To: robot design group
Subject: six-axis arc welding robot arm

Our customer supplies welding equipment to the builders of automatic cells, who bolt the arm into cells for bicycle and furniture frames. They want a six-axis arm that arrives with its wire feeder and torch fitted. They add the stand, the control cabinet and the welding power source themselves.

We plan 1,500 a year. This is a middle-priced product: cost counts, but not at the price of a cell standing still. Processes and suppliers are open.

**Work**
- Carry 6 kg at the tool flange, torch included, two shifts a day.
- Take the wrist centre out to 1,250 mm from the base's vertical axis and back in to 450 mm, at whatever height suits the arm. Turn at least 150° to each side.
- Reach 180°/s on the three main axes and 360°/s on the wrist axes.
- Return to a taught point within ±0.1 mm.
- Feed 1.2 mm wire at 18 m/min and weld with 300 A at 60 % duty.

**Fit**
- The stand has four M16 threads on a 300 mm square.
- The tool flange is ISO 9409-1-40-4-M6.
- The supply is 200 V three-phase. The six axis motors may total 2.8 kW.
- Arm, feeder and torch together weigh at most 180 kg.

**Surroundings and service**
- The arm works at 0 to 45 °C, under spatter.
- A welder must be able to change the torch cable without dismantling the arm.
- The torch will sometimes hit a fixture. The cabinet must be told at once.
- The axes must keep their positions through a year with the cabinet off.
- Nobody may be able to touch welding voltage, except at the wire's end.

## Design

**What the reach does to the shoulder**

The reach sets the links. I put the shoulder axis 160 mm ahead of the vertical axis and 430 mm up, with 580 mm to the elbow. The forearm runs 650 mm to the wrist centre, on a line 125 mm above the elbow axis. Stretched out, that is 160 + 580 + √(125² + 650²) = 1,402 mm. The excess is deliberate. At the 1,250 mm asked, the elbow is still 57° short of straight, so the arm can steer the torch there. With the elbow folded 80° down, the wrist comes in to 399 mm.

Everything level is close to the shoulder's worst case. My weight budget gives the lower arm 18 kg, the elbow with motors and feeder 22, the forearm 8, wrist and torch 4, and 4 kg of further payload. The moment is 9.81 × (18 × 0.29 + 22 × 0.58 + 8 × 0.98 + 4 × 1.33 + 4 × 1.345) = 358 N m. Two shifts a day mean that the lasting rating must carry this, not the peak. The J2 cycloidal reducer is rated at 412 N m.

The 54 N m left over are worth only 9 kg at the elbow, and that shapes the rest. I could move the 3.7 kg J3 motor down to the turret and drive the elbow by a parallel rod. That saves 3.7 × 0.58 × 9.81 = 21 N m, 6 % of the load, and costs a rod, levers and more bearings with play. The motor stays at the elbow.

**Torque and speed, axis by axis**

Play matters as much as torque. A planetary gearhead with 3 arcminutes of backlash would move the wrist 1.1 mm at 1,250 mm. So J1 to J3 get cycloidal reducers and J4 to J6 strain wave units.

- J1 carries no weight, but must start and stop about 45 kg m² with the arm stretched. The 750 W motor gives 2.39 × 119 × 0.8 ≈ 230 N m lasting. The 680 N m peak reaches 210°/s in 45 × 3.67 / 680 ≈ 0.24 s, the motor's own inertia aside. The main bearings see about 450 N m of tilt from arm and payload.
- J2 has a 1,200 W motor and a ratio of 120. Its 5.7 N m would give more than the reducer may carry, so the reducer sets the limit.
- J3 needs about 90 N m with the forearm level. 500 W through 126 gives 160.
- J4 and J5 need 9.81 × (4 × 0.115 + 2 × 0.26 + 2 × 0.05) ≈ 11 N m, with the payload centred at the flange face. They have 17 and 16.
- J6 needs 2 × 9.81 × 0.135 = 2.6 N m for the offset torch and has 7.

J1 to J3 run at 210°/s, J4 and J5 at 420, J6 at 600. The large motors then turn at no more than 4,410 rpm of their 5,000, and the small ones stay under their 6,000.

The J5 and J6 motors lie crosswise in the forearm, with a belt down each side. Motors at the elbow would need concentric shafts through the forearm, all to save J3 about 5 N m. J6 passes the wrist bend through a pair of mitre gears.

**Getting wires past the joints**

A motor on the J1 axis would fill the one place where wires can pass without being wound up. Round the outside of the 308 mm drum, 150° takes up 400 mm of slack each way. I set the motor 70 mm off centre and drive a hollow reducer through a 24:88 gear pair. The teeth have 0.1 mm of play between them, which is 0.1 / 55 / 32.5 × 1,250 = 0.07 mm at the wrist. The wires rise through a steel tube and twist over 385 mm between ties.

They cross J2 and J3 loose in a limp, spatter-proof sleeve on the arm's right side. Two 42-pin sockets at the back of the base connect the cabinet.

The torch cable could run through a hollow wrist, which is tidier. But changing it would mean opening the arm, and the brief rules that out. It hangs outside, from the feeder to the torch bracket. One M6 screw clamps each end.

**Castings for fifteen hundred a year**

At this volume sand castings suit the large bodies: their patterns cost far less than dies, and cores give closed sections. Base and turret are grey iron, stiff and cheap where weight hardly loads a motor. From the lower arm outward the castings are A356, because iron would soon use up those 9 kg. Risers and chills keep the heavy places sound, and the bosses for cover screws stay slim.

The lower arm stands beside the forearm's plane, so its load twists it as well as bending it. It is therefore a closed box, with an open cable channel on its outer face. Plain covers are laser-cut sheet. Shafts and pins are turned.

Urethane-sleeved steel pins stop J1 to J3 just outside their working ranges. J1's, at 171.5°, lie inside the drum.

**Live metal at the elbow**

The feeder sits on the elbow, which keeps the torch cable short. Two driven 40 mm rolls at 180 rpm feed about 22 m/min. Each spring gives 67 N, and the lever turns this into 67 × 46 / 21.8 = 141 N on the wire.

The feeder frame is at welding voltage. Laminate parts insulate it from motor and arm, and a moulded housing and cover close it in. Moulding suits a deep insulating shell at this volume.

Motors, reducers, bearings, belts, the feed motor and the torch's shock sensor are bought. So are the insulator and diffuser, rated for 350 A.

**Putting it together**

The order runs from the base up: J1 reducer and turret, J2 and the lower arm, elbow, forearm, wrist. Then come the harness, the J5 and J6 motors, the feeder, the arm's covers, and finally the torch and the feeder's cover. Each joint has notches for a 6 mm gauge key, so the encoders can be set to zero. Six of the eight forearm neck screws have only 32 mm over their heads and need a torque wrench with a bit head. I accept that for a short neck.

**Against the brief**

- Payload of 6 kg: met on static torque. The 4 kg beside the torch may sit about 130 mm beyond the flange face, on the flange's axis, before J5 reaches its rating.
- Reach: met, 1,402 mm out for 1,250 and 399 mm in for 450. Turn: met, ±170° for 150°.
- Speeds: met, 210°/s for 180 and at least 420°/s for 360.
- Two shifts: the lasting ratings carry the static loads; life under acceleration is to be tested. The sleeve's wires flex with every move of J2 and J3, so this is the first endurance test. J1's wires belong in it too: 260 mm take most of the 170°, about 650° a metre, and the screened pairs bear 690.
- ±0.1 mm: to be tested. J1 is the likely culprit if it fails. To its gears' 0.07 mm comes the reducer's lost motion, 0.36 mm for each arcminute, which must be had from the maker before release. The mitre gears matter little: their play is divided by 50, and the wire's end lies on J6's axis.
- Wire speed: met, about 22 m/min for 18.
- 300 A at 60 %: sensor, insulator and diffuser are rated for 350 A; the torch's temperature is to be tested.
- Stand and flange: met. Four 18 mm holes on a 300 mm square take the M16 bolts; the flange has four M6 on a 40 mm circle, a 25 mm recess and a 6 mm pin hole.
- Supply: 200 V, met. Motors total 2,800 W, exactly the limit. J2 draws 9.1 A through 10 A contacts, and three times that at peak, so their heating is to be tested.
- Mass: estimated at 161 kg, to be weighed.
- 0 to 45 °C and spatter: to be tested.
- Torch cable: met. Wire drawn back, feeder cover off, sensor hood up, two clamp screws, the gas hose and the sensor's connections.
- Collision: the shock sensor opens its circuit at about 30 N on the tip; to be tested on the arm.
- Positions: met by calculation. 3.6 Ah / (6 × 50 µA) = 12,000 hours, or 500 days. A second battery socket lets the new cell go on before the old one comes off.
- Touch: to be tested with a probe. At the welding terminal a rubber cap alone would not do, because it pulls off by hand. The screwed-on cover therefore closes over that corner too, 2 mm clear of the cap's face and 0.6 mm clear of its side. The wire is live back to its spool, so the cell needs a closed, insulated spool stand; the customer has yet to confirm one.
- Cost: not costed; reducers, motors and castings are to be priced first, at 1,500 a year.

Besides the live spool, one hazard stays open. With the wrist folded, the torch can reach the forearm, and so far only taught paths keep it clear. The cabinet must bar those poses of J5 and J6; I still have to ask the customer whether theirs can.

design.py (build123d, millimetres) builds the pieces and their assembly, and ends with product, the parts list, where each made piece names the folder of its shop programs. Its other words: bodies: what moves as one, the first standing still; joins: how the copies of a body hold; joints: a tree, each at 0 in the pose drawn; stops: copies that meet at the end of a range; couples: gears, screws, belts and cables; followers: pushed along until they touch; springs: their two ends; cables: drawn only; order: each copy with the way it comes from, and how far; show: about six seconds of the product at work; stands: false if it is held, hung or bolted down; mounted: what a wall, door or bench holds; yearly: how many are made in a year; spec: the ratings, loads, sizes and flows of such a product; drives: what moves each axis; tools: tool points with their payload; unit: two parts of one bought reducer or screw; harnesses: wires and cables with their ends, holds and runs, cut to length; tolerances: datums, sizes and fits that matter, by piece. Part 1 of 6:

FILE: design.py
"""Six-axis arc welding robot with wire feeder and torch."""
import functools
import math
from typing import NamedTuple

from build123d import *


X, Y, Z = Vector(1, 0, 0), Vector(0, 1, 0), Vector(0, 0, 1)
PLAN, SIDE, FRONT = Plane.XY, Plane.XZ, Plane.YZ
PITCH = {3: 0.5, 4: 0.7, 5: 0.8, 6: 1.0, 8: 1.25, 10: 1.5, 12: 1.75, 14: 2.0, 16: 2.0, 18: 1.0, 28: 1.5}  # M18 and M28 are fine
CLEARANCE = {3: 3.4, 4: 4.5, 5: 5.5, 6: 6.6, 8: 9, 10: 11, 12: 13.5, 14: 15.5, 16: 18}
HEAD = {3: (5.5, 2.5), 4: (7, 3), 5: (8.5, 4), 6: (10, 5), 8: (13, 6), 10: (16, 8), 12: (18, 10), 14: (21, 12), 16: (24, 14)}  # ISO 4762: head, key
HEXAGON_HEAD = {6: (10, 4), 12: (18, 7.5)}  # ISO 4017: flats, height


class Holes(NamedTuple):
    """Holes that start at their points; way leads out of the metal. Kinds: through, blind, ream, tap, tap through."""
    points: list
    way: Vector
    d: float
    depth: float
    kind: str = "through"


class Seats(NamedTuple):
    """Round flat-bottomed cuts that stand on their points. cored: the width that is open already; fit: H7, with a lead-in; seal: an O-ring enters, over a longer one."""
    points: list
    way: Vector
    d: float
    height: float
    cored: float = 0
    fit: bool = False
    seal: bool = False


class Facing(NamedTuple):
    """A flat cut over the rectangle between two corners; island: the diameter of a spigot left in its middle; corner: its radius, where walls stand round it."""
    points: list
    way: Vector
    height: float
    island: float = 0
    corner: float = 0


class BackFacing(NamedTuple):
    """A ring from d out to rim, cut behind a flange by a disc cutter whose arbor comes along way."""
    points: list
    way: Vector
    d: float
    rim: float
    width: float


class BackSeat(NamedTuple):
    """A round face of diameter d, cut behind a wall by a disc cutter that comes through its bore along way."""
    points: list
    way: Vector
    d: float
    width: float


class Slit(NamedTuple):
    """A saw cut square to way, from the line between its points outward."""
    points: list
    way: Vector
    out: Vector
    depth: float


class Screws(NamedTuple):
    """Cap screws whose heads bear at the points and look along way; grip: what they clamp before the thread begins."""
    points: list
    way: Vector
    d: int
    length: int
    grip: float

    def below(self, depth):
        return [Vector(p) - self.way * depth for p in self.points]

    def clear(self, more=0):
        return Holes(self.points, self.way, CLEARANCE[self.d], self.grip + more)

    def tapped(self, through=0):
        return Holes(self.below(self.grip), self.way, self.d, through or self.length - self.grip + 2 * PITCH[self.d], "tap through" if through else "tap")

    def sunk(self, height, d=0):
        return Seats(self.points, self.way, d or HEAD[self.d][0] + 1, height)

    def seen_from(self, place):
        frame = Plane(place)
        return self._replace(points=[frame.to_local_coords(Vector(p)) for p in self.points], way=frame.to_local_coords(frame.origin + self.way))


def polar(r, degrees):
    return r * math.cos(math.radians(degrees)), r * math.sin(math.radians(degrees))


def at(point, way=Z, across=None):
    """The place whose z looks along way."""
    return Plane(Vector(point), across or (Y if abs(way.X) > 0.01 else X), way).location


def ring(centre, way, d, count, first=0, without=()):
    """Points on a bolt circle."""
    return [(at(centre, way) * Pos(*polar(d / 2, first + 360 * k / count))).position for k in range(count) if k not in without]


def gland(point, way, d):
    """The step round the mouth of a bore in which an O-ring lies."""
    return Seats([Vector(point) - way * GLAND_H], way, d + 2 * GLAND_W, GLAND_H)


def zero_notch(point, way, out, length=8, reach=9):
    """A notch in a link's rim. At the joint's zero it lies in line with that of the next link, and one gauge key enters both."""
    side = way.cross(out) * NOTCH_W
    corner = Vector(point) - way * length - side / 2
    return Facing([corner, corner + side + out * reach], way, length, corner=2)


def on_side(y, points):
    return [(x, y, z) for x, z in points]


# ---------------------------------------------------------------- axes and pose
SHOULDER_X, SHOULDER_Z = 160, 430
ARM_LENGTH, ELBOW_RISE, FOREARM_LENGTH, WRIST_LENGTH = 580, 125, 650, 115
J2_LEAN, J3_LIFT, J4_ROLL, J5_BEND, J6_TWIST = 38, 48, 20, 113, -64

ARM = Pos(SHOULDER_X, 0, SHOULDER_Z) * Rot(0, J2_LEAN, 0)
ELBOW = ARM * Pos(0, 0, ARM_LENGTH) * Rot(0, -J3_LIFT, 0)
FOREARM = ELBOW * Pos(0, 0, ELBOW_RISE) * Rot(J4_ROLL, 0, 0)
WRIST = FOREARM * Pos(FOREARM_LENGTH, 0, 0) * Rot(0, J5_BEND - 90, 0)
TOOL = WRIST * Pos(0, 0, -WRIST_LENGTH) * Rot(0, 0, J6_TWIST)
FLOOR = Location()

DRAFT, STOCK, LEAD_IN = 1.2, 3, 0.5  # castings: degrees, machining stock, chamfer of a fit
COVER, SCREW_BOSS = 2, 14  # sheet covers, and the cast bosses for their M5 screws: slim enough for the walls to feed them
PILOT_PLAY, DRIVE_PILOT_PLAY = 0.08, 0.02  # H8/h7; H6/h6 where a motor and its reducer are centred on each other
RING_GRIP, RING_PLAY, SHAFT_GRIP = 0.01, 0.015, 0.004  # bearings: k5 in the inner ring, and the outer ring slides in H6
SEAL_LEAD, SEAL_ANGLE = 1, 30  # lead-in for an O-ring
NOTCH_W, SLIT_W = 6, 1.5
END_WASHER, UNION_HOLE = 3, 16.5
GLAND_W, GLAND_H = 2.6, 1.5  # a 2 mm O-ring under a flange is squeezed by a quarter
SLEEVE_BORE, SLEEVE_D, CLAMP_HALF, CLAMP_THICK = 28, 29, 24, 20
CLAMP_SPAN, WIDE_CLAMP_SPAN, CLAMP_GAP, CLAMP_SINK, SADDLE_FLOOR = 42, 56, 1, 5, 4
WIRE_GRIP_BORE, WIRE_GRIP_W, WIRE_GRIP_MOUTH = 12, 8, 4  # beside the sleeve's cuff, each clamp closes a rubber bush on the wires themselves; its rounded mouth spreads their bend
BUFFER_D, BUFFER_H = 30, 26
STOP_D, STOP_GRIP, STOP_HEAD, BUFFER_SEAT = 16, 0.03, (20, 3), 32  # the steel pins that carry the buffers, H7/s6
HUB_KEY = (3, 8)  # DIN 6885 A, as wide on all 8 mm shafts as on the motors'
KEY_PROUD, KEYWAY_DEPTH = {5: 2, 6: 2.5}, {5: 2.3, 6: 2.8}  # DIN 6885, by the key's width
BRACKET_W, BRACKET_FOOT, BRACKET_HOLE, BRACKET_TIE = 24, 17, 11, 68  # cable bracket


class Motor(NamedTuple):
    """Usual sizes of an AC servo; holds: its brake, N m. The shaft points along +z from the flange face."""
    name: str
    holds: float
    flange: int
    pilot: int
    circle: int
    screw: int
    plate: int
    stator: int
    brake: int
    encoder: int
    shaft: int
    reach: int
    key: int
    box: int
    grams: int

    @property
    def large(self):
        return self.flange > 40


J1_MOTOR = Motor("750 W 2.39 N m 3000 rpm, at most 5000", 2.4, 80, 70, 90, 6, 8, 66, 28, 28, 16, 35, 5, 12, 3100)
# J2 turns its motor at 4200 rpm. Its high-speed winding takes 9.1 A (0.63 N m/A), and then raises 159 V against the 200 V supply.
J2_MOTOR = Motor("1200 W 5.7 N m 2000 rpm, at most 5000", 9, 130, 110, 145, 8, 12, 78, 34, 44, 22, 55, 6, 26, 7600)
J3_MOTOR = Motor("500 W 1.59 N m 3000 rpm, at most 5000", 3.9, 100, 95, 115, 8, 10, 56, 30, 28, 19, 45, 6, 24, 3700)
J4_MOTOR = Motor("150 W 0.48 N m 3000 rpm, at most 6000", 0.48, 40, 30, 46, 4, 5, 60, 24, 22, 8, 17, 3, 8, 690)
WRIST_MOTOR = Motor("100 W 0.32 N m 3000 rpm, at most 6000", 0.32, 40, 30, 46, 4, 5, 48, 24, 22, 8, 17, 3, 8, 560)

# ---------------------------------------------------------------- base
FOOT_SQUARE, FOOT_R, FOOT_H = 300, 34, 28
DRUM_R, DRUM_H, DRUM_WALL = 154, 131, 8
DECK_UNDER, DECK_Z = 26, 40
BOX_BACK, BOX_HALF, BOX_H = -274, 87, 105
CELL_BOX, CELL_HALF, CELL_FLOOR, CELL_TOP = (-270, -190), 80, 112, 160
J1_CARRIER_D, J1_PILOT_D, J1_FLANGE_D, J1_FLANGE = 176, 182, 222, (64, 88)  # hollow cycloidal reducer, size 50
TUBE_D, TUBE_BORE, TUBE_TOP, TUBE_COLLAR = 45, 39, 162, (50, 4)
TUBE_BUSH_BORE, TUBE_BUSH_L, TUBE_BUSH_LIP = 34, 18, 3
# The J1 stop lies inside the drum: a pin under the turret meets a sleeved one in the base at 171.5 degrees. The drive's peak, 5.3 kN,
# bends them with 350 MPa, under half their yield. A crash at full speed folds them before the castings break; they are then drawn and renewed.
J1_STOP_R, J1_STOP_D, J1_STOP_L, J1_STOP_SEAT, J1_BUFFER = 128, 14, 28, 32, (24, 24)
J1_STOP_Z, J1_STOP_GRIP = (98, 134), 0.028  # H7/r6, light enough for grey iron
J1_STOP_LUG_R, J1_STOP_LUG_HALF = 113, 32  # the base's pin stands in a broad lug of the drum
J1_STOPS = [at((-J1_STOP_R, 0, J1_STOP_Z[0])), at((J1_STOP_R, 0, J1_STOP_Z[1]), -Z)]
# Grease enters over the J1 gears, passes down through the reducer, and leaves by a hollow dowel in its carrier and a passage in the deck.
J1_DRAIN_R, J1_DRAIN_ANGLE, J1_DRAIN_D, J1_DOWEL = 72, 100, 7, (10, 5)
SOCKET_Y, SOCKET_Z, SOCKET_CUTOUT, SOCKET_HOLES = 36, BOX_H / 2, (35, 60), (32, 83)  # heavy-duty bulkhead housing, size 10B
PLATE = 4  # sheet that is tapped M4
BOARD_SIZE, BOARD_HOLES, SPACER_H = (50, 58), (42, 50), 10
BOARD_AT = Pos(-230, -33, CELL_FLOOR + SPACER_H)
BATTERY_AT = Pos(-230, 50, CELL_FLOOR)
CELL_WIRE_HOLE = (-238, 13, CELL_FLOOR)
DECK_TIE_X = -120  # the harness lies beside its mount
BASE_UNIONS = [at((BOX_BACK - PLATE, 0, SOCKET_Z + s * 17), -X, Z) for s in (-1, 1)]
STAND_EARTH = Holes([(BOX_BACK + 26, -BOX_HALF, SOCKET_Z)], -Y, 6, 10, "tap through")  # for the earth strap to the stand
STAND_EARTH_BOLT = Screws([Vector(STAND_EARTH.points[0]) - Y], -Y, STAND_EARTH.d, 12, 1)  # the strap's lug under its head is left out with the stand

FOOT_BOLTS = Screws([(x * FOOT_SQUARE / 2, y * FOOT_SQUARE / 2, FOOT_H) for x in (-1, 1) for y in (-1, 1)], Z, 16, 55, FOOT_H)  # they belong to the stand, and are left out with it
J1_PORT, J1_DRAIN_WAY = Vector(*polar(J1_DRAIN_R, J1_DRAIN_ANGLE), DECK_Z), Vector(polar(1, J1_DRAIN_ANGLE))
J1_OUTLET = Screws([J1_DRAIN_WAY * (DRUM_R - 1) + Z * (DECK_UNDER + 2)], J1_DRAIN_WAY, 10, 10, -1)
J1_CARRIER_SCREWS = Screws(ring((0, 0, DECK_UNDER + 2), -Z, 118, 9), -Z, 10, 30, DECK_Z - DECK_UNDER - 2)
PLATE_SCREWS = Screws([(BOX_BACK - PLATE, y, z) for y in (-74, 0, 74) for z in (10, 95)], -X, 5, 12, PLATE)
SOCKET_SCREWS = Screws([(BOX_BACK - PLATE - 5.2, s * SOCKET_Y + y * SOCKET_HOLES[0] / 2, SOCKET_Z + z * SOCKET_HOLES[1] / 2) for s in (-1, 1) for y in (-1, 1) for z in (-1, 1)], -X, 4, 10, 5.2)
CELL_LID_SCREWS = Screws([(x, y * (CELL_HALF - 9), CELL_TOP + COVER) for x in (CELL_BOX[0] + 9, CELL_BOX[1] - 9) for y in (-1, 1)], Z, 4, 10, COVER)
BOARD_SCREWS = Screws([(BOARD_AT * Pos(x * BOARD_HOLES[0] / 2, y * BOARD_HOLES[1] / 2, 1.6)).position for x in (-1, 1) for y in (-1, 1)], Z, 3, 6, 1.6)
SPACERS = Screws(BOARD_SCREWS.below(SPACER_H + 1.6), Z, 3, 6, 0)
BATTERY_SCREWS = Screws([(BATTERY_AT * Pos(x, -15, 3)).position for x in (-22, 22)], Z, 4, 10, 3)
EARTH_SCREW = Screws([(-209, CELL_WIRE_HOLE[1], CELL_FLOOR + 2)], Z, 5, 10, 2)  # over a serrated washer and the ring terminal
MOUNT_SCREWS = Screws([(DECK_TIE_X, -14, DECK_UNDER - 1)], -Z, 4, 10, 3)
FOOT_PINS = Holes([(x * (FOOT_SQUARE / 2 - 22), FOOT_SQUARE / 2 - 22, 0) for x in (-1, 1)], -Z, 10, 15, "ream")  # they find the stand's dowels

# ---------------------------------------------------------------- turret
DISC_R, DISC_Z = 168, (137, 158)
TUB_R, TUB_FRONT, TUB_TOP, TUB_FLOOR = 163, 62, 255, 159
GEAR_ROOF, J1_PAD = 141, 156
MODULE, WHEEL_TEETH, PINION_TEETH = 1.25, 88, 24
J1_MOTOR_X = -MODULE * (WHEEL_TEETH + PINION_TEETH) / 2
WHEEL_Z, WHEEL_W, WHEEL_BORE, WHEEL_CIRCLE, PINION_W, J1_BACKLASH = 121, 13, 58, 88, 18, 0.05
WHEEL_BEARING, WHEEL_BEARING_Z, LIP_SEAL_Z = (55, 72, 9), 136, 146.5  # 6811, the centre gear's upper bearing
SIDE_BOX = [(-48, 184, 14), (100, 184, 20), (155, 226, 14), (155, 284, 12), (112, 299, 20), (-48, 299, 10)]
SIDE_Y, SIDE_BACK, SIDE_TOP = -198, -110, 296
J2_HOUSING_R, J2_HOUSING_Y = 100, (-36, 24)
J2_CARRIER_D, J2_CARRIER_Y, J2_PILOT_D, J2_FLANGE_D, J2_FLANGE = 130, -14, 160, 190, (-62, -38)  # cycloidal reducer, size 40
J2_AXIS = [(SHOULDER_X, SHOULDER_Z)]
J2_WEB_Y = 4
REAR_PAD = [(56, 290, 5), (92, 290, 5), (92, 338, 5), (78, 355.5, 5), (56, 340.5, 5)]  # its top points at J2
COLUMN = [  # z, x0, x1, y0, y1, right and left corner, degrees by which the front falls away from the parting
    (150, 54, 159, -46, 87, 20, 42, 8), (200, 55, 162, -46, 91, 20, 42, 8), (240, 56, 170, -45, 94, 18, 42, 7), (280, 58, 191, -42, 92, 15, 40, 6),
    (320, 59, 219, -37, 82, 10, 36, 5), (350, 60, 238, -35, 64, 7, 28, 4), (380, 60, 251, -35, 42, 5, 18, 3), (405, 60, 258, -35, 28, 4, 11, 2),
    (SHOULDER_Z, SHOULDER_X - J2_HOUSING_R, SHOULDER_X + J2_HOUSING_R, -35, 22, 4, 8, 2)]
COLUMN_WALL, COLUMN_FLOOR, COLUMN_BACK_DRAFT, COLUMN_CROWN = 10, 178, 2, 100
J2_FACES, J2_MOTOR_RECESS = (188, 180), 188  # the machined faces for reducer and motor; the column wraps round under the motor
LID, DOME_R, DOME_H = 1.5, (48, 76), 27
GASKET_T, LID_Z = 3, TUB_TOP + 2  # the foam is squeezed by a third
TURRET_CLAMP = Pos(106, SIDE_Y + CLAMP_GAP + CLAMP_HALF, 262) * Rot(0, 20, 0)
TURRET_BRACKET = at((10, -88, TUB_FLOOR), Z, X)
J2_LEAD_HOLE = (18, 104, LID_Z)
GROMMET_D = 30
GAS_UNION_AT = at((-6, SIDE_Y - COVER, 258), -Y)
OUTLET_PLATE, OUTLET_PLATE_AT = (46, 54), Rot(0, 0, 207) * at((TUB_R - 2, 0, 200), X)  # it blanks the outlet for a welding cable that runs through the base

J1_MOTOR_AT = at((J1_MOTOR_X, 0, J1_PAD), -Z, -Y)
J2_MOTOR_AT = at((SHOULDER_X, J2_HOUSING_Y[1], SHOULDER_Z), -Y, -X)
J1_REDUCER_AT = Pos(0, 0, DECK_Z)
J2_REDUCER_AT = at((SHOULDER_X, J2_CARRIER_Y, SHOULDER_Z), -Y, -X)
J1_CASE_SCREWS = Screws(ring((0, 0, J1_FLANGE[0]), -Z, 204, 8, 22.5), -Z, 10, 40, J1_FLANGE[1] - J1_FLANGE[0])
WHEEL_SCREWS = Screws(ring((0, 0, WHEEL_Z + WHEEL_W - 4), Z, WHEEL_CIRCLE, 6), Z, 4, 16, WHEEL_W - 4)  # outside the bearing, which is pressed on first
J2_CARRIER_SCREWS = Screws(ring((SHOULDER_X, J2_WEB_Y, SHOULDER_Z), Y, 80, 6), Y, 14, 40, J2_WEB_Y - J2_CARRIER_Y)
LID_SCREWS = Screws([(x, y, LID_Z + LID) for x, y in [*(polar(152, a) for a in (78, 120, 162, 204)), (-52, -99), (46, -40), (46, 50)]], Z, 5, 12, LID_Z + LID - TUB_TOP)
SIDE_SCREWS = Screws(on_side(SIDE_Y - COVER, [(142, 264), (142, 238), (-35, 203), (-35, 272), (22, 284)]), -Y, 5, 12, COVER)
OUTLET_PLATE_HOLES = Screws([(u * (OUTLET_PLATE[0] / 2 - 6), v * (OUTLET_PLATE[1] / 2 - 6), COVER) for u in (-1, 1) for v in (-1, 1)], Z, 4, 8, COVER)
OUTLET_PLATE_SCREWS = OUTLET_PLATE_HOLES.seen_from(OUTLET_PLATE_AT.inverse())
TUB_MOUNT_SCREW = Screws([(29, 29, TUB_FLOOR + 3)], Z, 4, 10, 3)
J2_OUTLET = Screws([(SHOULDER_X - J2_HOUSING_R + 0.5, 11, SHOULDER_Z)], -X, 10, 10, -1)  # grease
LIFT_WASHER = 2.5
LIFT_BOLTS = Screws([(-70, y, TUB_TOP - 2.5 + LIFT_WASHER) for y in (-164, 164)], Z, 12, 25, LIFT_WASHER)  # they blank the threads for two eyebolts
LIFT_PLUG = Screws([(SHOULDER_X, 0, SHOULDER_Z + J2_HOUSING_R - 0.5)], Z, 12, 16, -0.5)  # and this the third


def motor_screws(motor, place, length):
    return Screws([(place * Pos(*polar(motor.circle / 2, a), -motor.plate)).position for a in range(45, 360, 90 if motor.large else 180)], -Plane(place).z_dir, motor.screw, length, motor.plate)


J1_MOTOR_SCREWS = motor_screws(J1_MOTOR, J1_MOTOR_AT, 16)
J2_MOTOR_SCREWS = motor_screws(J2_MOTOR, J2_MOTOR_AT, 25)

# ---------------------------------------------------------------- lower arm: origin on J2, z toward J3
ARM_OUTLINE = [(0, 0, 74), (173, 170, -150), (193, 425, -170), (0, ARM_LENGTH, 65), (154, 420, 250), (204, 150, 300)]  # arcs: x, z, radius (hollow if negative)
ARM_BACK, ARM_PARTING, ARM_HUB, ARM_FLOOR, ARM_FACE = -81, -91, -98, -121, -164
ARM_MIDDLE, ARM_WALL = -37, 12
ARM_BOX, ARM_SKIN = (108, 498), 7  # the closed box runs from hub to hub
CLAMP_SEAT, CLAMP_STATIONS = ARM_FACE + CLAMP_GAP + 2 * CLAMP_HALF, (169, 399)
J3_BOSS_Y, J3_CARRIER_Y, J3_CARRIER_D = -57, -62, 94  # cycloidal reducer, size 25
J3_PILOT_D, J3_FLANGE_D, J3_FLANGE = 113, 133, (-40, -22)
ARM_COVER = [(-90, 116, 6), (15, 144, 6), (15, 446, 6), (-90, 464, 6)]
ARM_CLAMPS = [Pos(ARM_MIDDLE, CLAMP_SEAT - CLAMP_HALF, z) for z in CLAMP_STATIONS]
CORE_HOLES, CORE_HOLE_D = [(ARM_MIDDLE, 135), (ARM_MIDDLE, 250), (ARM_MIDDLE, 355), (ARM_MIDDLE + 12, 472)], 26
J2_BUFFER_AT, J3_BUFFER_AT = (36, -76, 140), (31, J3_BOSS_Y, 464)  # they land at +156 and -82 degrees
J3_BACK_BUFFER_AT = (-58, -76, 432)  # at +116 degrees
ARM_BUFFERS = [J2_BUFFER_AT, J3_BUFFER_AT, J3_BACK_BUFFER_AT]
# The rear J2 stop lands square on its pad at -92.5 degrees, 123 mm from the axis: peak torque and the level arm give 11.3 kN, and 52 MPa at the edge of its seat.
# In a crash its neck folds at 35 kN, when the seat has 160 MPa, still under yield. Its shank is a slip fit, and one screw frees it.
J2_STOP_AT, J2_STOP_SHANK, J2_STOP_SEAT, J2_STOP_BOSS, J2_STOP_ROOT = (-66, -65, 104), 28, 46, 48, 1.5
J2_STOP_SCREW = Screws([Vector(J2_STOP_AT) - Y * (J2_STOP_SEAT + 5)], -Y, 5, 16, 5)
ARM_PLUGS = on_side(ARM_HUB, [(0, -42), (0, ARM_LENGTH)])

J2_CASE_AT = at((0, J2_CARRIER_Y, 0), -Y)
J3_CARRIER_AT = at((0, 0, ARM_LENGTH), -Y)
J2_CASE_SCREWS = Screws(ring((0, -85, 0), -Y, 175, 16, 0, without=(3, 7)), -Y, 8, 40, 23)
J3_CARRIER_SCREWS = Screws(ring((0, -10, ARM_LENGTH), Y, 64, 6), Y, 10, 70, -10 - J3_CARRIER_Y)
ARM_COVER_SCREWS = Screws(on_side(ARM_FACE - COVER, [(-82, 128), (8, 152), (-82, 342), (8, 342), (-82, 453), (8, 436)]), -Y, 5, 12, COVER)
ARM_EARTH_SCREW = Screws([(ARM_MIDDLE + 30, ARM_FLOOR - 2, 300)], -Y, 5, 10, 2)


def clamp_screws(places, span, sink=0):
    """They bear on the caps, and their heads show through the covers, but for one that is sunk."""
    return Screws([(p * Pos(s * span / 2, sink * (s > 0) - CLAMP_HALF, 0)).position for p in places for s in (-1, 1)], -Y, 5, 60, 2 * CLAMP_HALF)


def saddle_screws(places):
    return Screws([(p * Pos(0, CLAMP_HALF - SADDLE_FLOOR, 0)).position for p in places], -Y, 4, 12, SADDLE_FLOOR)


TURRET_CLAMP_SCREWS, TURRET_SADDLE_SCREW = clamp_screws([TURRET_CLAMP], CLAMP_SPAN, CLAMP_SINK), saddle_screws([TURRET_CLAMP])
ARM_CLAMP_SCREWS, ARM_SADDLE_SCREWS = clamp_screws(ARM_CLAMPS, CLAMP_SPAN), saddle_screws(ARM_CLAMPS)

# ---------------------------------------------------------------- elbow: origin on J3, x along the forearm
ELBOW_BODY = [(-113, 136, 16), (4, 65, 30), (161, 65, 16), (161, 197, 16), (-113, 197, 14)]
ELBOW_BOX = [(-55, 128, 14), (66, 66, 30), (160, 66, 14), (160, 195, 14), (-55, 195, 12)]
ELBOW_NECK = [(0, 0, 76), (118, 62, 14), (40, 80, 10), (-52, 100, 10)]  # arcs
NECK_POCKETS = [[(-58, 54, 8), (-6, 81, 4), (-6, 110, 4), (-49, 124, 4)], [(80, -2, 8), (128, 68, 8), (128, 95, 4), (22, 95, 4), (22, 79, 4), (66, 46, 40)]]  # the neck is cored out on both sides of J3
ELBOW_RIGHT, ELBOW_LEFT, ELBOW_WALL = -138, 82, 7
J3_HOUSING_Y = (-55, 45)
NOSE_X, NOSE_R = 178, 70
J4_FLANGE_D, J4_FLANGE_W, J4_PILOT_D, J4_OUTPUT_D, J4_OUTPUT_X = 110, 16, 90, 85, 210  # hollow strain wave unit, size 25
J4_SHAFT_D, J4_BORE = 36, 27
BELT_PITCH, BELT_W, BELT_LINE, PULLEY_W = 3, 9, 0.38, 12  # 3M belts
MOTOR_TEETH, J4_TEETH, J5_TEETH, J6_TEETH = 32, 48, 44, 32
J4_PULLEY_X, J4_MOTOR_YZ, J4_LEDGE_Y = 132, (42, 155), 70
ELBOW_CLAMP = Pos(43, ELBOW_RIGHT + CLAMP_GAP + CLAMP_HALF, 102) * Rot(0, 27, 0)
WIRE_GRIPS = [TURRET_CLAMP * Rot(180, 0, 0), ARM * ARM_CLAMPS[0], ARM * ARM_CLAMPS[1] * Rot(180, 0, 0), ELBOW * ELBOW_CLAMP]  # z looks away from the sleeve
ELBOW_BRACKET = at((34, J4_LEDGE_Y + COVER, 121), -Y, -Z)
LEFT_OPENING = [(-70, 128, 12), (12, 80, 20), (147, 80, 10), (147, 183, 10), (-70, 183, 10)]
J3_LEAD_HOLE, FEEDER_LEAD_HOLE = (-30, ELBOW_LEFT, 140), (128, -22, 197)
FEEDER_TILT, FEEDER_RIBS = 11, (-72, 84)
FEEDER_ON_ELBOW = Pos(0, 0, 216) * Rot(0, -FEEDER_TILT, 0)
FEEDER = ELBOW * FEEDER_ON_ELBOW

J3_CASE_AT = at((0, 0, 0), -Y, -Z)
J3_MOTOR_AT = at((0, J3_HOUSING_Y[1], 0), -Y, -Z)
J4_REDUCER_AT = at((NOSE_X, 0, ELBOW_RISE), X)
J4_MOTOR_AT = at((J4_PULLEY_X - 5, *J4_MOTOR_YZ), X, -Y)
J3_CASE_SCREWS = Screws(ring((0, J3_FLANGE[0], 0), -Y, 123, 16, 11.25), -Y, 5, 30, J3_FLANGE[1] - J3_FLANGE[0])
J3_OUTLET = Screws([(1 - ELBOW_NECK[0][2], 20, 0)], -X, 10, 10, -1)  # grease
J3_MOTOR_SCREWS = motor_screws(J3_MOTOR, J3_MOTOR_AT, 25)
J4_CASE_SCREWS = Screws(ring((NOSE_X + J4_FLANGE_W, 0, ELBOW_RISE), X, 102, 12, 15), X, 4, 25, J4_FLANGE_W)
J4_MOTOR_SCREWS = motor_screws(J4_MOTOR, J4_MOTOR_AT, 10)
J4_BRACKET_SCREWS = Screws(on_side(J4_LEDGE_Y + PLATE, [(84, 104), (108, 104)]), Y, 4, 10, PLATE)
ELBOW_COVER_SCREWS = Screws(on_side(ELBOW_RIGHT - COVER, [(-42, 178), (-42, 141), (147, 79), (147, 180)]), -Y, 5, 12, COVER)
LEFT_COVER_SCREWS = Screws(on_side(ELBOW_LEFT + COVER, [(-78, 135), (-72, 188), (40, 189), (152, 186), (152, 76), (20, 74)]), Y, 4, 10, COVER)
ELBOW_CLAMP_SCREWS, ELBOW_SADDLE_SCREW = clamp_screws([ELBOW_CLAMP], WIDE_CLAMP_SPAN), saddle_screws([ELBOW_CLAMP])
J4_PULLEY_WEB = (3.5, 8)
J4_PULLEY_SCREWS = Screws(ring((J4_PULLEY_X + J4_PULLEY_WEB[0], 0, ELBOW_RISE), -X, (J4_SHAFT_D + J4_BORE) / 2, 6), -X, 3, 10, J4_PULLEY_WEB[1] - J4_PULLEY_WEB[0])

# ---------------------------------------------------------------- forearm: origin on J4 above J3
ROOT_END, ROOT_R, ROOT_BORE, ROOT_WEB = 264, 57, 87, 8
GUARD_BORE, GUARD_SEAT = 20, 48
NECK_FLANGE, NECK_R, FORK_R = 10, 41, 46
FOREARM_OUTLINE = [(330, -24, 19), (420, 154, 200), (FOREARM_LENGTH, 0, FORK_R), (420, -154, 200), (330, 24, 19)]  # arcs
FOREARM_HALF, TRAY_Y, FORK_HALF, FORK_START, RIM = 55, 47, 37, 548, 6
BAY_X, BAY_HALF, WINDOW_HALF = (322, 536), (39, 39), 22
SHELL_H, SHELL_WALL, SHELL_LUG = 14, 3.5, 5
J5_MOTOR_X, J6_MOTOR_X = 491, 389
MOTOR_SEATS = [(J5_MOTOR_X, 1), (J6_MOTOR_X, -1)]
PULLEY_Y = 52
J5_FLANGE_D, J5_FLANGE, J5_PILOT_D, J5_OUTPUT_D, J5_OUTPUT_Y = 72, (43, 49), 60, 40, 22  # flat strain wave unit, size 20; the flange is its circular spline
J5_CUP_D, J5_CUP_L = 51, 14  # its flexspline
FORK_BEARING, FORK_BEARING_Y, FORK_FLOAT = (55, 72, 9), -39, 0.3  # 6811
FOREARM_BRACKET = at((344, TRAY_Y + COVER, -17), -Y, -Z)

J4_OUTPUT_AT = at((NOSE_X, 0, 0), X)
J5_REDUCER_AT = at((FOREARM_LENGTH, J5_OUTPUT_Y, 0), Y)
J5_MOTOR_AT = at((J5_MOTOR_X, TRAY_Y, 0), Y, -X)
J6_MOTOR_AT = at((J6_MOTOR_X, -TRAY_Y, 0), -Y, X)
ROOT_SCREWS = Screws(ring((J4_OUTPUT_X + ROOT_WEB, 0, 0), X, 75, 12, 15), X, 4, 16, ROOT_WEB)
ROOT_PLUGS = [Screws([(212, *polar(65, a))], Vector(0, *polar(1, a)), 6, 8, -2) for a in (25, 145, 265)]  # they blank the threads for the user's cable supports
NECK_SCREWS = Screws(ring((ROOT_END + NECK_FLANGE, 0, 0), X, 100, 8), X, 5, 20, NECK_FLANGE)  # six have 32 mm over their heads, for a torque wrench with a bit head
NECK_PIN = Holes([(ROOT_END, *polar(50, 67.5))], X, 5, 8, "ream")
J5_CASE_SCREWS = Screws(ring((FOREARM_LENGTH, J5_FLANGE[1], 0), Y, 66, 12, 15), Y, 3, 12, J5_FLANGE[1] - J5_FLANGE[0])
SHELL_HOLES = [(x, s * z) for x, z in ((322, 32), (430, 37), (579, 37)) for s in (-1, 1)] + [(FOREARM_LENGTH + 40.5, 0)]
SHELL_SCREWS = [Screws(on_side(s * (FOREARM_HALF + SHELL_LUG), SHELL_HOLES), Y * s, 4, 12, SHELL_LUG) for s in (1, -1)]
MOTOR_PLATE, MOTOR_PLATE_SLOTS = (54, 68), [(x, y) for x in (-16, 16) for y in (-28, 28)]
MOTOR_PLATE_SCREWS = [Screws([(p * Pos(x, y, PLATE)).position for x, y in MOTOR_PLATE_SLOTS], Plane(p).z_dir, 4, 10, PLATE) for p in (J5_MOTOR_AT, J6_MOTOR_AT)]
WRIST_MOTOR_SCREWS = [motor_screws(WRIST_MOTOR, p, 10) for p in (J5_MOTOR_AT, J6_MOTOR_AT)]


def bracket_screws(place, way):
    """way: 1 if the cable bracket stands on its foot, -1 if it hangs by it."""
    return Screws([(place * Pos(BRACKET_HOLE, y, COVER * (way > 0))).position for y in (-6, 6)], Plane(place).z_dir * way, 4, 10, COVER)


TURRET_BRACKET_SCREWS, ELBOW_BRACKET_SCREWS, FOREARM_BRACKET_SCREWS = bracket_screws(TURRET_BRACKET, 1), bracket_screws(ELBOW_BRACKET, -1), bracket_screws(FOREARM_BRACKET, -1)

# ---------------------------------------------------------------- wrist: origin at the wrist centre, the tool toward -z
BARREL_R, BARREL_HALF, SNOUT_R, SNOUT_END = 40, 36, 35, -78
WRIST_BORE, WRIST_WEB_Y = 39, 14
J6_FLANGE_D, J6_FLANGE_W, J6_PILOT_D, J6_OUTPUT_Z = 72, 10, 54, -100  # strain wave unit, size 14
SHAFT_D, SHAFT_BEARING, SHAFT_SEAL = 8, (8, 16, 5), (8, 14, 4)  # 688
MITRE_TEETH, MITRE_BACK, MITRE_SCREW = 20, 24, 18  # module 1
FLANGE_D, FLANGE_CIRCLE, FLANGE_RECESS, FLANGE_PIN = 50, 40, (25, 4), 6  # ISO 9409-1-40-4-M6
FLANGE_H, FLANGE_SPIGOT = WRIST_LENGTH + J6_OUTPUT_Z, (20, 3)

J5_OUTPUT_AT = at((0, J5_OUTPUT_Y, 0), Y)
J6_REDUCER_AT = at((0, 0, SNOUT_END), -Z)
CROSS_AT = at((0, 0, 0), -Y)
J5_OUTPUT_SCREWS = Screws(ring((0, WRIST_WEB_Y + 4, 0), -Y, 30, 6), -Y, 4, 12, J5_OUTPUT_Y - WRIST_WEB_Y - 4)
JOURNAL_SCREWS = Screws(ring((0, -46, 0), -Y, 46.5, 6), -Y, 3, 16, 46 - BARREL_HALF)
J6_CASE_SCREWS = Screws(ring((0, 0, SNOUT_END - J6_FLANGE_W), -Z, 62, 8, 22.5), -Z, 3, 16, J6_FLANGE_W)
WRIST_PLUGS = [Screws([out * (BARREL_R - 1)], out, 6, 8, -1.5) for out in (X.rotate(Axis.Y, 25), Z)]  # grease for the mitre gears: inlet and vent

# ---------------------------------------------------------------- torch: origin on the tool face
TORCH_X, SENSOR_W, SENSOR_Z = 135, 56, (-23, -192)
HOLDER_T, HOLDER_LEG, HOLDER_DROP = 12, 14, -84
HOLDER_FACE = TORCH_X - SENSOR_W / 2
NECK_D, NECK_WALL, NECK_START, NECK_STRAIGHT, NECK_BEND, NECK_ANGLE, NECK_END = 14, 3, -177, 33, 100, 45, 56
TIP_BODY_L, TIP_L, NOZZLE_L, NOZZLE_D, INSULATOR_D, STICKOUT = 42, 36, 68, 22, 18, 15
CONNECTOR_L, CONNECTOR_D, CONNECTOR_STUB, CONNECTOR_BORE, CONNECTOR_FLOOR, LINER_D = 134, 28, 24, 21, 48, 8.5
STUB_D, STUB_PLAY, GRIP_L = 18, 0.04, 22  # neck and cable ends are gripped all round by slit clamps
PINCH_OFFSET, PINCH_GROOVE = 11, (15.6, 6.3)  # a cable clamp's screw lies in a groove of the stub
SPIGOT_D, SPIGOT_L, GAS_RING, GAS_GROOVE = 14, 8, (11.5, 1.5), (11.7, 2)
SHANK_TOP, SHANK_COLLAR, INDEX_X, INDEX_D = 17, (32, 5), -12.5, 3
GLAND_THREAD, GLAND_RELIEF = (CONNECTOR_D, 122, CONNECTOR_L), (25.5, 118, 122)  # M28 x 1.5 on both cable ends: from, to
GLAND_NUT_D, GLAND_NUT_END, SUPPORT_END, BOOT_R = 33, 150, 204, 18.5  # the nut clamps the cable's jacket, and its tapered tail spreads the bend

SENSOR_AT = Pos(TORCH_X, 0, SENSOR_Z[0])
CONNECTOR_AT = SENSOR_AT * Pos(0, 0, GRIP_L)
NECK_AT = Pos(TORCH_X, 0, NECK_START)
TIP_AT = NECK_AT * Pos(-NECK_BEND, 0, -NECK_STRAIGHT) * Rot(0, NECK_ANGLE, 0) * Pos(NECK_BEND, 0, -NECK_END) * Rot(180, 0, 0)
FLANGE_SCREWS = Screws(ring((0, 0, 5), -Z, FLANGE_CIRCLE - 2, 8, 22.5), -Z, 3, 16, FLANGE_H - 5)
HOLDER_SCREWS = Screws(ring((0, 0, -HOLDER_T), -Z, FLANGE_CIRCLE, 4, 45), -Z, 6, 20, HOLDER_T)
SENSOR_SCREWS = Screws([(HOLDER_FACE + 30, y, z) for y in (-21, 21) for z in (-36, -71)], X, 5, 40, 30)
CONNECTOR_PINCH = Screws([(TORCH_X + PINCH_OFFSET, -14, SENSOR_Z[0] + GRIP_L / 2)], -Y, 6, 25, 14 + SLIT_W / 2)
SHANK_SCREWS = Screws([(TORCH_X + 15, -11, SENSOR_Z[1] + z) for z in (7, 19)], -Y, 5, 20, 11 + SLIT_W / 2)

# ---------------------------------------------------------------- feeder: origin under its plate, x along the wire
# The frame and all on it touch the live wire. Pad, bushes, motor flange and pinion insulate them from arm and motor, and housing and cover shut them in.
FEEDER_PLATE, FEEDER_PLATE_T, PAD_T = [(-96, -104, 8), (112, -104, 8), (112, 96, 8), (-96, 96, 8)], 5, 6
BUSH_D, BUSH_FLANGE, BUSH_WASHER = 9, 6, 1.6
FRAME_X, FRAME_Z, FRAME_Y, FRAME_FOOT = (-50, 128), (FEEDER_PLATE_T + PAD_T, 122), (-93, -52, -40), 17
CASE_WALL, CASE_TOP, CASE_DRAFT, CASE_ROOM, CASE_SEAM, COVER_OFF = 2.5, 130, 3, 6, 0.3, 28
HOUSING_FORM, COVER_FORM = (-87, FRAME_Y[2], CASE_ROOM), (-53, FRAME_Y[0], CASE_ROOM + 1.5)  # y of the rim and of the face, room round the frame at the rim
HOOD_Z = (105, 107)  # above this the cover reaches back over knobs and levers, which swing out there
FEED_X, WIRE_Y, WIRE_Z, WIRE_PROUD = sum(FRAME_X) / 2, -66, 80, 0.3
FEED_MODULE, FEED_TEETH, FEED_BACKLASH, MESH_ANGLE = 1.5, 26, 0.12, 30
ROLL_D, ROLL_W, ROLL_BORE, ROLL_BUSH, AXLE_L = 40, 10, 20, (8, 12, 16), 20
ROLL_REACH, ROLL_RISE = polar(FEED_MODULE * FEED_TEETH, MESH_ANGLE)
NIP_Z, GUIDE_GAP, GUIDE_D = WIRE_Z + WIRE_PROUD, 11, 8
ROLLER, ROLLER_SHIM = (8, 22, 7), 0.5  # 608; its inner ring stands still under the load, and is a slip fit on its pin between two shims
LEVER_W, LEVER_R, LEVER_OPEN, PIVOT_REACH, PIVOT_Z = 15, 9, 90, 12, 105
BOLT_REACH, BOLT_Z, BOLT_D, BOLT_L, BOLT_OPEN, EYE_D, EYE_W = 58, 100, 6, 50, 57, 14, 7  # DIN 444
PIVOT_FACE, EYE_FACE = WIRE_Y + LEVER_W / 2 + 0.1, WIRE_Y + EYE_W / 2 + 0.5
CUP_Z, CUP_T, CUP_DROP = PIVOT_Z + LEVER_R - BOLT_Z, 2, 1
KNOB_D, KNOB_TOP_D, KNOB_Z, REST_PIN_D = 20, 14, (20, 56), 6
SPRING = dict(wire=1.4, outer=10.5, active_coils=7, free_length=33, fitted_length=24)  # 67 N, which is 140 N on the wire at each roll
MOTOR_FLANGE_D, MOTOR_FLANGE_T, FEED_PILOT_D = 68, 16, 36
BLOCK_X, BLOCK_Y, BLOCK_Z, BLOCK_STEP = (FRAME_X[1] - GRIP_L, FRAME_X[1]), (-80, FRAME_Y[1]), (17, 97), 68
CABLE_D, CABLE_Y, CABLE_Z, CLIP_X, CLIP_T = 18, -81, 29, -38, 2
CABLE_GATE = CABLE_D / 2 + 0.5
LUG_T, LUG_D, LUG_L, LUG_WASHER, FITTING_L, COUPLING_L = 4, 16, 42, 2, 14, 34
HOOK_Y, HOOK_T, HOOK_PATH = (-72, -24), 5, [(-58, 5), (-104, 5, 10), (-271, -38, 40), (-228, -99)]

SIDES = (-1, 1)  # the inlet's pair of rolls, and the outlet's
FEED_AXIS = [(FEED_X, NIP_Z - ROLL_D / 2 - ROLL_RISE)]
ROLL_AXES = [(FEED_X + s * ROLL_REACH, NIP_Z - ROLL_D / 2) for s in SIDES]
PIVOT_AXES = [(FEED_X + s * PIVOT_REACH, PIVOT_Z) for s in SIDES]
BOLT_AXES = [(FEED_X + s * BOLT_REACH, BOLT_Z) for s in SIDES]
LEVERS, BOLTS = ([Pos(x, WIRE_Y, z) * Rot(0, 0, 90 - 90 * s) for s, (x, z) in zip(SIDES, axes)] for axes in (PIVOT_AXES, BOLT_AXES))
ROLLS = [at(p, -Y) * Rot(0, 0, 2 * s * MESH_ANGLE - 180 / FEED_TEETH) for s, p in zip(SIDES, on_side(FRAME_Y[1], ROLL_AXES))]
ROLLER_AT = Vector(ROLL_REACH - PIVOT_REACH, 0, NIP_Z + ROLLER[1] / 2 - PIVOT_Z)
REST_PINS = [(p.X, p.Z) for p in ((b * Rot(0, BOLT_OPEN, 0) * Pos((KNOB_D + REST_PIN_D) / 2, 0, KNOB_Z[0] + 1)).position for b in BOLTS)] + [(FEED_X, PIVOT_Z + 11)]
MOTOR_FLANGE_Y = FRAME_Y[2] + MOTOR_FLANGE_T
FEED_MOTOR_AT = at(on_side(MOTOR_FLANGE_Y, FEED_AXIS)[0], -Y)
INLET_AT, OUTLET_AT = (at((x, WIRE_Y, WIRE_Z), X) for x in FRAME_X)
VALVE_AT, VALVE_PORT = Pos(-52, 20, FEEDER_PLATE_T), (30, 0, 12)
FEED_SOCKET, VALVE_SOCKET, SHOCK_SOCKET = at((46, 0, -64), X), at((0, 18, 40), Y), at((24, 0, 54), X)  # sealed M17, M12 and M8, on motor, valve and boot
FEEDER_BRACKETS = [at((111, 8, FEEDER_PLATE_T), Z, -X), at((-12, 90, FEEDER_PLATE_T), Z, -Y)]  # their leads are tied to these
FEEDER_BRACKET_SCREWS = [bracket_screws(p, 1) for p in FEEDER_BRACKETS]
ROLL_Z = FRAME_Y[1] - WIRE_Y - ROLL_W / 2
FEEDER_SCREWS = Screws([(x, y, FEEDER_PLATE_T) for x in (FEEDER_RIBS[0], FEEDER_RIBS[1] + 3) for y in (-16, 56)], Z, 6, 16, FEEDER_PLATE_T)
FRAME_SCREWS = Screws([(FEED_X + x, WIRE_Y, FRAME_FOOT + BUSH_FLANGE + BUSH_WASHER) for x in (-42, -24, 24)], Z, 6, 25, FRAME_FOOT + BUSH_FLANGE + BUSH_WASHER - FEEDER_PLATE_T)
BUSH_SEATS = FRAME_SCREWS.below(BUSH_WASHER + BUSH_FLANGE)
LUG_AT = at((sum(BLOCK_X) / 2, CABLE_Y + LUG_D / 2, CABLE_Z), -Y, -X)
LUG_SCREW = Screws([LUG_AT.position - Y * (LUG_T + LUG_WASHER)], -Y, 10, 25, LUG_T + LUG_WASHER)
BLOCK_SCREWS = Screws([(sum(BLOCK_X) / 2, LUG_AT.position.Y, z) for z in (47, 61)], -Y, 6, 30, BLOCK_Y[1] - LUG_AT.position.Y)
PIN_PINCH = Screws([(sum(BLOCK_X) / 2, BLOCK_Y[0], WIRE_Z + PINCH_OFFSET)], -Y, 6, 25, WIRE_Y - BLOCK_Y[0] + SLIT_W / 2)
CLIP_AT = at((CLIP_X, CABLE_Y + CABLE_D / 2 + CLIP_T, CABLE_Z), -Y)
CLIP_SCREW = Screws([(CLIP_AT * Pos(0, 18, CLIP_T)).position], -Y, 5, 12, CLIP_T)
FEED_MOTOR_SCREWS = Screws(ring(FEED_MOTOR_AT.position - Y * 7, -Y, 54, 3, 30), -Y, 5, 16, 7)
MOTOR_FLANGE_SCREWS = Screws([(FEED_MOTOR_AT * Pos(*polar(27, a), MOTOR_FLANGE_T + 5)).position for a in (58, 122, 210, 330)], -Y, 5, 14, 5)
ROLL_SCREWS = Screws(ring((0, 0, ROLL_Z + ROLL_W), Z, 28, 2), Z, 4, 16, ROLL_W)
FEEDER_COVER_SCREWS = Screws(on_side(FRAME_Y[0] - CASE_WALL, [(CLIP_X, 66), (FEED_X, 71)]), -Y, 4, 10, CASE_WALL)
HOUSING_SCREWS = Screws(on_side(FRAME_Y[2] + CASE_WALL, [(x, z) for x in (-10, 88) for z in (30, 114)]), Y, 4, 10, CASE_WALL)
HOOK_SCREWS = Screws([(x, sum(HOOK_Y) / 2, FEEDER_PLATE_T + HOOK_T) for x in (-66, -80)], Z, 5, 10, HOOK_T)
VALVE_SCREWS = Screws([(VALVE_AT * Pos(0, y, 3)).position for y in (-21, 21)], Z, 4, 8, 3)
GUIDE_GRUBS = Screws([(x, WIRE_Y - GUIDE_D / 2 - 8, WIRE_Z) for x in (FRAME_X[0] + 23, FEED_X)], -Y, 6, 8, 0)


# ================================================================ sketches and features
def outline(corners):
    """A polygon (u, v, radius), counter-clockwise, with rounded corners."""
    with BuildSketch() as sketch:
        Polygon(*[c[:2] for c in corners], align=None)
        for c in corners:
            if len(c) > 2 and c[2]:
                fillet(sketch.vertices().sort_by_distance((*c[:2], 0))[0], c[2])
    return sketch.sketch


def oblong(u0, u1, v0, v1, r=0):
    return outline([(u0, v0, r), (u1, v0, r), (u1, v1, r), (u0, v1, r)])


def disc(d, *centres):
    with BuildSketch() as sketch:
        with Locations(*(centres or [(0, 0)])):
            Circle(d / 2)
    return sketch.sketch

def wrap(arcs, grow=0):
    """Arcs (u, v, radius), counter-clockwise, joined by their tangents."""
    arcs = [(Vector(u, v), r + grow) for u, v, r in arcs]
    normals = [math.degrees(math.atan2((b - a).Y, (b - a).X) - math.acos((r - s) / (b - a).length)) for (a, r), (b, s) in zip(arcs, arcs[1:] + arcs[:1])]
    with BuildSketch() as sketch:
        with BuildLine():
            for k, (centre, r) in enumerate(arcs):
                sweep = (normals[k] - normals[k - 1]) % 360 - 360 * (r < 0)
                arc = ThreePointArc(*[centre + Vector(polar(r, normals[k - 1] + sweep * f)) for f in (0, 0.5, 1)])
                following, s = arcs[(k + 1) % len(arcs)]
                Line(arc @ 1, following + Vector(polar(s, normals[k])))
        make_face()
    return sketch.sketch


def inset(corners, by, r=None):
    """The polygon moved inward, with a new corner radius."""
    moved = []
    for a, b, c in zip(corners[-1:] + corners, corners, corners[1:] + corners):
        n, m = (Z.cross(Vector(q[:2]) - Vector(p[:2])).normalized() for p, q in ((a, b), (b, c)))
        point = Vector(b[:2]) + (n + m) * (by / (1 + n.dot(m)))
        moved.append((point.X, point.Y, max(b[2] - by, 5) if r is None else r))
    return moved


def pad(sketch, plane, start, end, edge=0, draft=DRAFT):
    """The sketch drawn from one coordinate to another, square to its plane, with draft and a rounded far edge."""
    sign = -1 if plane is SIDE else 1
    faces = [f if f.normal_at().Z > 0 else -f for f in sketch.faces()]
    with BuildPart() as part:
        extrude(faces, abs(end - start), taper=draft)
        if edge:
            fillet(part.edges().group_by(Axis.Z, tol_digits=3)[-1], edge)
    solid = part.part if sign * (end - start) > 0 else part.part.mirror(Plane.XY)
    return plane.offset(sign * start).location * solid


def two_pads(sketch, start, end, edges=(0, 0)):
    """The sketch drawn both ways from a parting at y = 0."""
    with BuildPart() as part:
        add(pad(sketch, SIDE, 0, start, edges[0]))
        add(pad(sketch, SIDE, 0, end, edges[1]))
    return part.part


def prism(sketch, plane, start, end, edge=0):
    return pad(sketch, plane, start, end, edge, 0)


def block(xs, ys, zs, edge=0):
    with BuildPart() as part:
        with Locations(tuple(sum(s) / 2 for s in (xs, ys, zs))):
            Box(*(abs(s[1] - s[0]) for s in (xs, ys, zs)))
        if edge:
            fillet(part.edges(), edge)
    return part.part


def spun(profile, place=FLOOR):
    """A profile (radius, z, corner) turned about the z of a place."""
    with BuildPart() as part:
        revolve((Plane.XZ.location * outline(profile)).faces(), Axis.Z)
    return place * part.part


def lying(flank, way=X, side=1):
    """One half of a round body that lies in the parting at y = 0, with draft on its end faces."""
    start, end, r = flank[0][1], flank[-1][1], max(p[0] for p in flank) + 5
    ends = oblong(start + 0.1, end - 0.1, -r, r) if way == X else oblong(-r, r, start + 0.1, end - 0.1)
    return spun([(0, start), *flank, (0, end)], at((0, 0, 0), way, way.cross(Y))) & pad(ends, SIDE, 0, side * r)


def steps(bore, start, *lands):
    """The profile of a stepped sleeve: each land is (diameter, the z at which it ends)."""
    profile = [(bore / 2, start)]
    for d, end in lands:
        profile += [(d / 2, profile[-1][1]), (d / 2, end)]
    return profile + [(bore / 2, profile[-1][1])]


def blend(part, addition, radius):
    """Joins a boss to a casting, with a fillet all along the seam."""
    before = part.part
    add(addition)
    fillet(new_edges(before, addition, combined=part.part), radius)


def cutters(feature):
    """What the tools of a feature take away."""
    if isinstance(feature, Facing):
        a, b = (Vector(p) for p in feature.points)
        slab = block(*zip(a, b + feature.way * feature.height))
        if feature.corner:
            floor = at((a + b) / 2, feature.way)
            w, h, _ = (round(2 * abs(v), 6) for v in Plane(floor).to_local_coords(b))
            with BuildSketch() as pocket:
                if min(w, h) > 2 * feature.corner:
                    RectangleRounded(w, h, feature.corner)
                else:
                    SlotOverall(max(w, h), min(w, h), rotation=90 * (h > w))
            slab = floor * prism(pocket.sketch, PLAN, 0, feature.height)
        r, h = feature.island / 2, feature.height
        return [slab - spun([(0, 0), (r, 0), (r, h - LEAD_IN), (r - LEAD_IN, h), (0, h)], at((a + b) / 2, feature.way)) if r else slab]
    if isinstance(feature, Slit):
        a, b = (Vector(p) for p in feature.points)
        return [block(*zip(a - feature.way * SLIT_W / 2, b + feature.way * SLIT_W / 2 + feature.out * feature.depth))]
    r = feature.d / 2
    if isinstance(feature, BackSeat):
        profile = steps(0, -feature.width, (feature.d, 0))
    elif isinstance(feature, BackFacing):
        profile = steps(feature.d, -feature.width, (feature.rim + 2, 0))
    elif isinstance(feature, Seats):
        h = feature.height
        wide, deep = (SEAL_LEAD, SEAL_LEAD / math.tan(math.radians(SEAL_ANGLE))) if feature.seal else (LEAD_IN, LEAD_IN)
        profile = [(0, 0), (r, 0), *([(r, h - deep), (r + wide, h)] if feature.fit else [(r, h)]), (0, h)]
    elif feature.kind == "ream":
        core, reamed, drilled = r - 0.1, feature.depth + 0.7, feature.depth + 1.5
        profile = [(0, 0), (0, -drilled - 0.36 * core), (core, -drilled), (core, -reamed), (r, -reamed), (r, 0)]
    elif feature.kind == "tap":
        core, drilled = r - PITCH[feature.d] / 2, feature.depth + 2 * PITCH[feature.d]
        profile = [(0, 0), (0, -drilled - 0.36 * core), (core, -drilled), (core, -feature.depth), (r, -feature.depth), (r, 0)]
    else:
        profile = [(0, 0), (0, -feature.depth - 0.36 * r), (r, -feature.depth), (r, 0)]
    tool = spun(profile)
    return [at(p, feature.way) * tool for p in feature.points]


def cut(*features):
    """Machines the features into the piece that is being built."""
    if features:
        add([tool for feature in features for tool in cutters(feature)], mode=Mode.SUBTRACT, clean=False)


def remove(*solids):
    for solid in solids:
        add(solid, mode=Mode.SUBTRACT)


def folded(path, t):
    """The section of bent sheet: the metal lies left of the path (u, v, inner radius if not one thickness)."""
    points, radii = [Vector(p[:2]) for p in path], [(*p, t)[2] for p in path]
    normals = [Z.cross(b - a).normalized() for a, b in zip(points, points[1:])]
    near, far = [], []
    for p, r, n, m in zip(points, radii, normals[:1] + normals, normals + normals[-1:]):
        turn, q = n.cross(m).Z, p + (n + m) * (t / (1 + n.dot(m)))
        near.append((p.X, p.Y, 0 if abs(turn) < 1e-6 else r + t * (turn > 0)))
        far.append((q.X, q.Y, 0 if abs(turn) < 1e-6 else r + t * (turn < 0)))
    return outline(near + far[::-1])


# ================================================================ castings: the body as moulded, its cores, and what is machined
@functools.cache
def base_body():
    reach = FOOT_SQUARE / math.sqrt(2)
    foot = pad(wrap([(110, 0, 50), (reach, 0, FOOT_R)]), PLAN, -STOCK, FOOT_H + 2, 4)
    with BuildPart() as body:
        add(pad(disc(2 * DRUM_R), PLAN, -STOCK, DRUM_H, 2))
        blend(body, pad(oblong(BOX_BACK - STOCK - 2, -100, -BOX_HALF, BOX_HALF, 5), PLAN, -STOCK, BOX_H, 2), 6)
        for angle in range(45, 360, 90):
            blend(body, Rot(0, 0, angle) * foot, 12)
        blend(body, pad(oblong(*CELL_BOX, -CELL_HALF, CELL_HALF, 10), PLAN, BOX_H - 5, CELL_TOP + STOCK), 2)
        remove(pad(disc(2 * (DRUM_R - 3 - DRUM_WALL)), PLAN, DRUM_H + 1, DECK_Z + 5, 8, 2))
        blend(body, pad(oblong(-DRUM_R, -J1_STOP_LUG_R, -J1_STOP_LUG_HALF, J1_STOP_LUG_HALF, 8), PLAN, DECK_Z, J1_STOP_Z[0], 2), 4)
    return body.part


@functools.cache
def base_cores():
    with BuildPart() as cable_way:  # under the deck, through the drum and out at the back
        add(pad(disc(2 * DRUM_R - 32), PLAN, -STOCK, DECK_UNDER, 6, 2))
        add(pad(disc(2 * DRUM_R - 32), PLAN, -STOCK, -25, 0, 5))
        add(block((-175, -120), (-30, 30), (6, DECK_UNDER - 1), 5))
        add(block((BOX_BACK + 16, -DRUM_R - 3), (10 - BOX_HALF, BOX_HALF - 10), (7, BOX_H - 8), 8))
        add(prism(oblong(-66, 66, 18, 88, 10), FRONT, BOX_BACK + 30, BOX_BACK - 30))
        remove(Rot(0, 0, J1_DRAIN_ANGLE) * block((J1_DRAIN_R - 11, DRUM_R), (-11, 11), (DECK_UNDER - 10, DECK_Z), 4))
    with BuildPart() as cell_room:
        add(prism(oblong(CELL_BOX[0] + 8, CELL_BOX[1] - 8, 8 - CELL_HALF, CELL_HALF - 8, 6), PLAN, CELL_TOP + STOCK, CELL_FLOOR, 3))
        remove(prism(disc(15, *[p[:2] for p in CELL_LID_SCREWS.points]), PLAN, CELL_TOP + STOCK, CELL_TOP - 20, 4))
        add(pad(oblong(CELL_BOX[0] + 8, CELL_BOX[1] - 8, 8 - CELL_HALF, CELL_HALF - 8, 6), PLAN, CELL_TOP + STOCK, CELL_TOP + 30, 0, 5))
    return [cable_way.part, cell_room.part]


DRAINS = Holes(ring((0, 0, DECK_Z + 5), Z, 240, 8, 22.5), Z, 7, DECK_Z + 5 - DECK_UNDER)
J1_STOP_SOCKET = Seats([(-J1_STOP_R, 0, J1_STOP_Z[0] - J1_STOP_SEAT - 2)], Z, J1_STOP_D, J1_STOP_SEAT + 2)
J1_STOP_HOLE = Holes([J1_STOPS[1].position], -Z, J1_STOP_D, J1_STOP_SEAT, "ream")
J1_OUTLET_HOLES = [J1_OUTLET.tapped(), Holes(J1_OUTLET.below(-1), J1_DRAIN_WAY, J1_DRAIN_D + 1, DRUM_R - J1_DRAIN_R - 2)]
BASE_CUTS = [
    Facing([(BOX_BACK - 8, -188, 0), (188, 188, 0)], -Z, STOCK),
    Facing([(BOX_BACK, -BOX_HALF - 1, -4), (BOX_BACK, BOX_HALF + 1, BOX_H + 1)], -X, STOCK + 2),
    Facing([(CELL_BOX[0], -CELL_HALF, CELL_TOP), (CELL_BOX[1], CELL_HALF, CELL_TOP)], Z, STOCK),
    Seats([(0, 0, DECK_Z)], Z, J1_CARRIER_D + PILOT_PLAY, 5, fit=True),
    gland((0, 0, DECK_Z), Z, TUBE_COLLAR[0] + 2), Seats([(0, 0, DECK_Z - TUBE_COLLAR[1] - 0.2)], Z, TUBE_COLLAR[0] + 1, TUBE_COLLAR[1] + 0.2),
    Seats([(0, 0, DECK_UNDER - 1)], Z, TUBE_D - 0.04, DECK_Z - DECK_UNDER - TUBE_COLLAR[1] + 0.8, fit=True),
    FOOT_BOLTS.sunk(3, 34), Holes(FOOT_BOLTS.below(FOOT_H), -Z, CLEARANCE[16], FOOT_H + 2),
    J1_CARRIER_SCREWS.sunk(3, 18), J1_CARRIER_SCREWS.clear(5),
    Seats(MOUNT_SCREWS.below(3), -Z, 28, 3), MOUNT_SCREWS.tapped(),
    FOOT_PINS, zero_notch((0, DRUM_R - 16, DRUM_H), Z, Y, 4, 20),
    gland(J1_PORT, Z, J1_DOWEL[0] + 0.3), Holes([J1_PORT], Z, J1_DOWEL[0] + 0.3, DECK_Z - DECK_UNDER + 3, "blind"),
    Holes([CELL_WIRE_HOLE], Z, 24, 16), SPACERS.tapped(), BATTERY_SCREWS.tapped(), EARTH_SCREW.tapped(), CELL_LID_SCREWS.tapped(), PLATE_SCREWS.tapped(),
    Holes(SOCKET_SCREWS.below(SOCKET_SCREWS.grip + PLATE), -X, 5.5, 4, "blind"),
]


def make_base():
    with BuildPart() as base:
        add(base_body())
        remove(*base_cores())
        cut(DRAINS, *BASE_CUTS, STAND_EARTH, J1_STOP_SOCKET, *J1_OUTLET_HOLES)
    return base.part


def tub_plan(r, front, right=-200, corner=12):
    with BuildSketch() as plan:
        Circle(r)
        Polygon((-200, right), (front + right / 40, right), (front, 0), (front - 5, 200), (-200, 200), align=None, mode=Mode.INTERSECT)
        fillet([v for v in plan.vertices() if abs(v.Y) > 1], corner)
    return plan.sketch
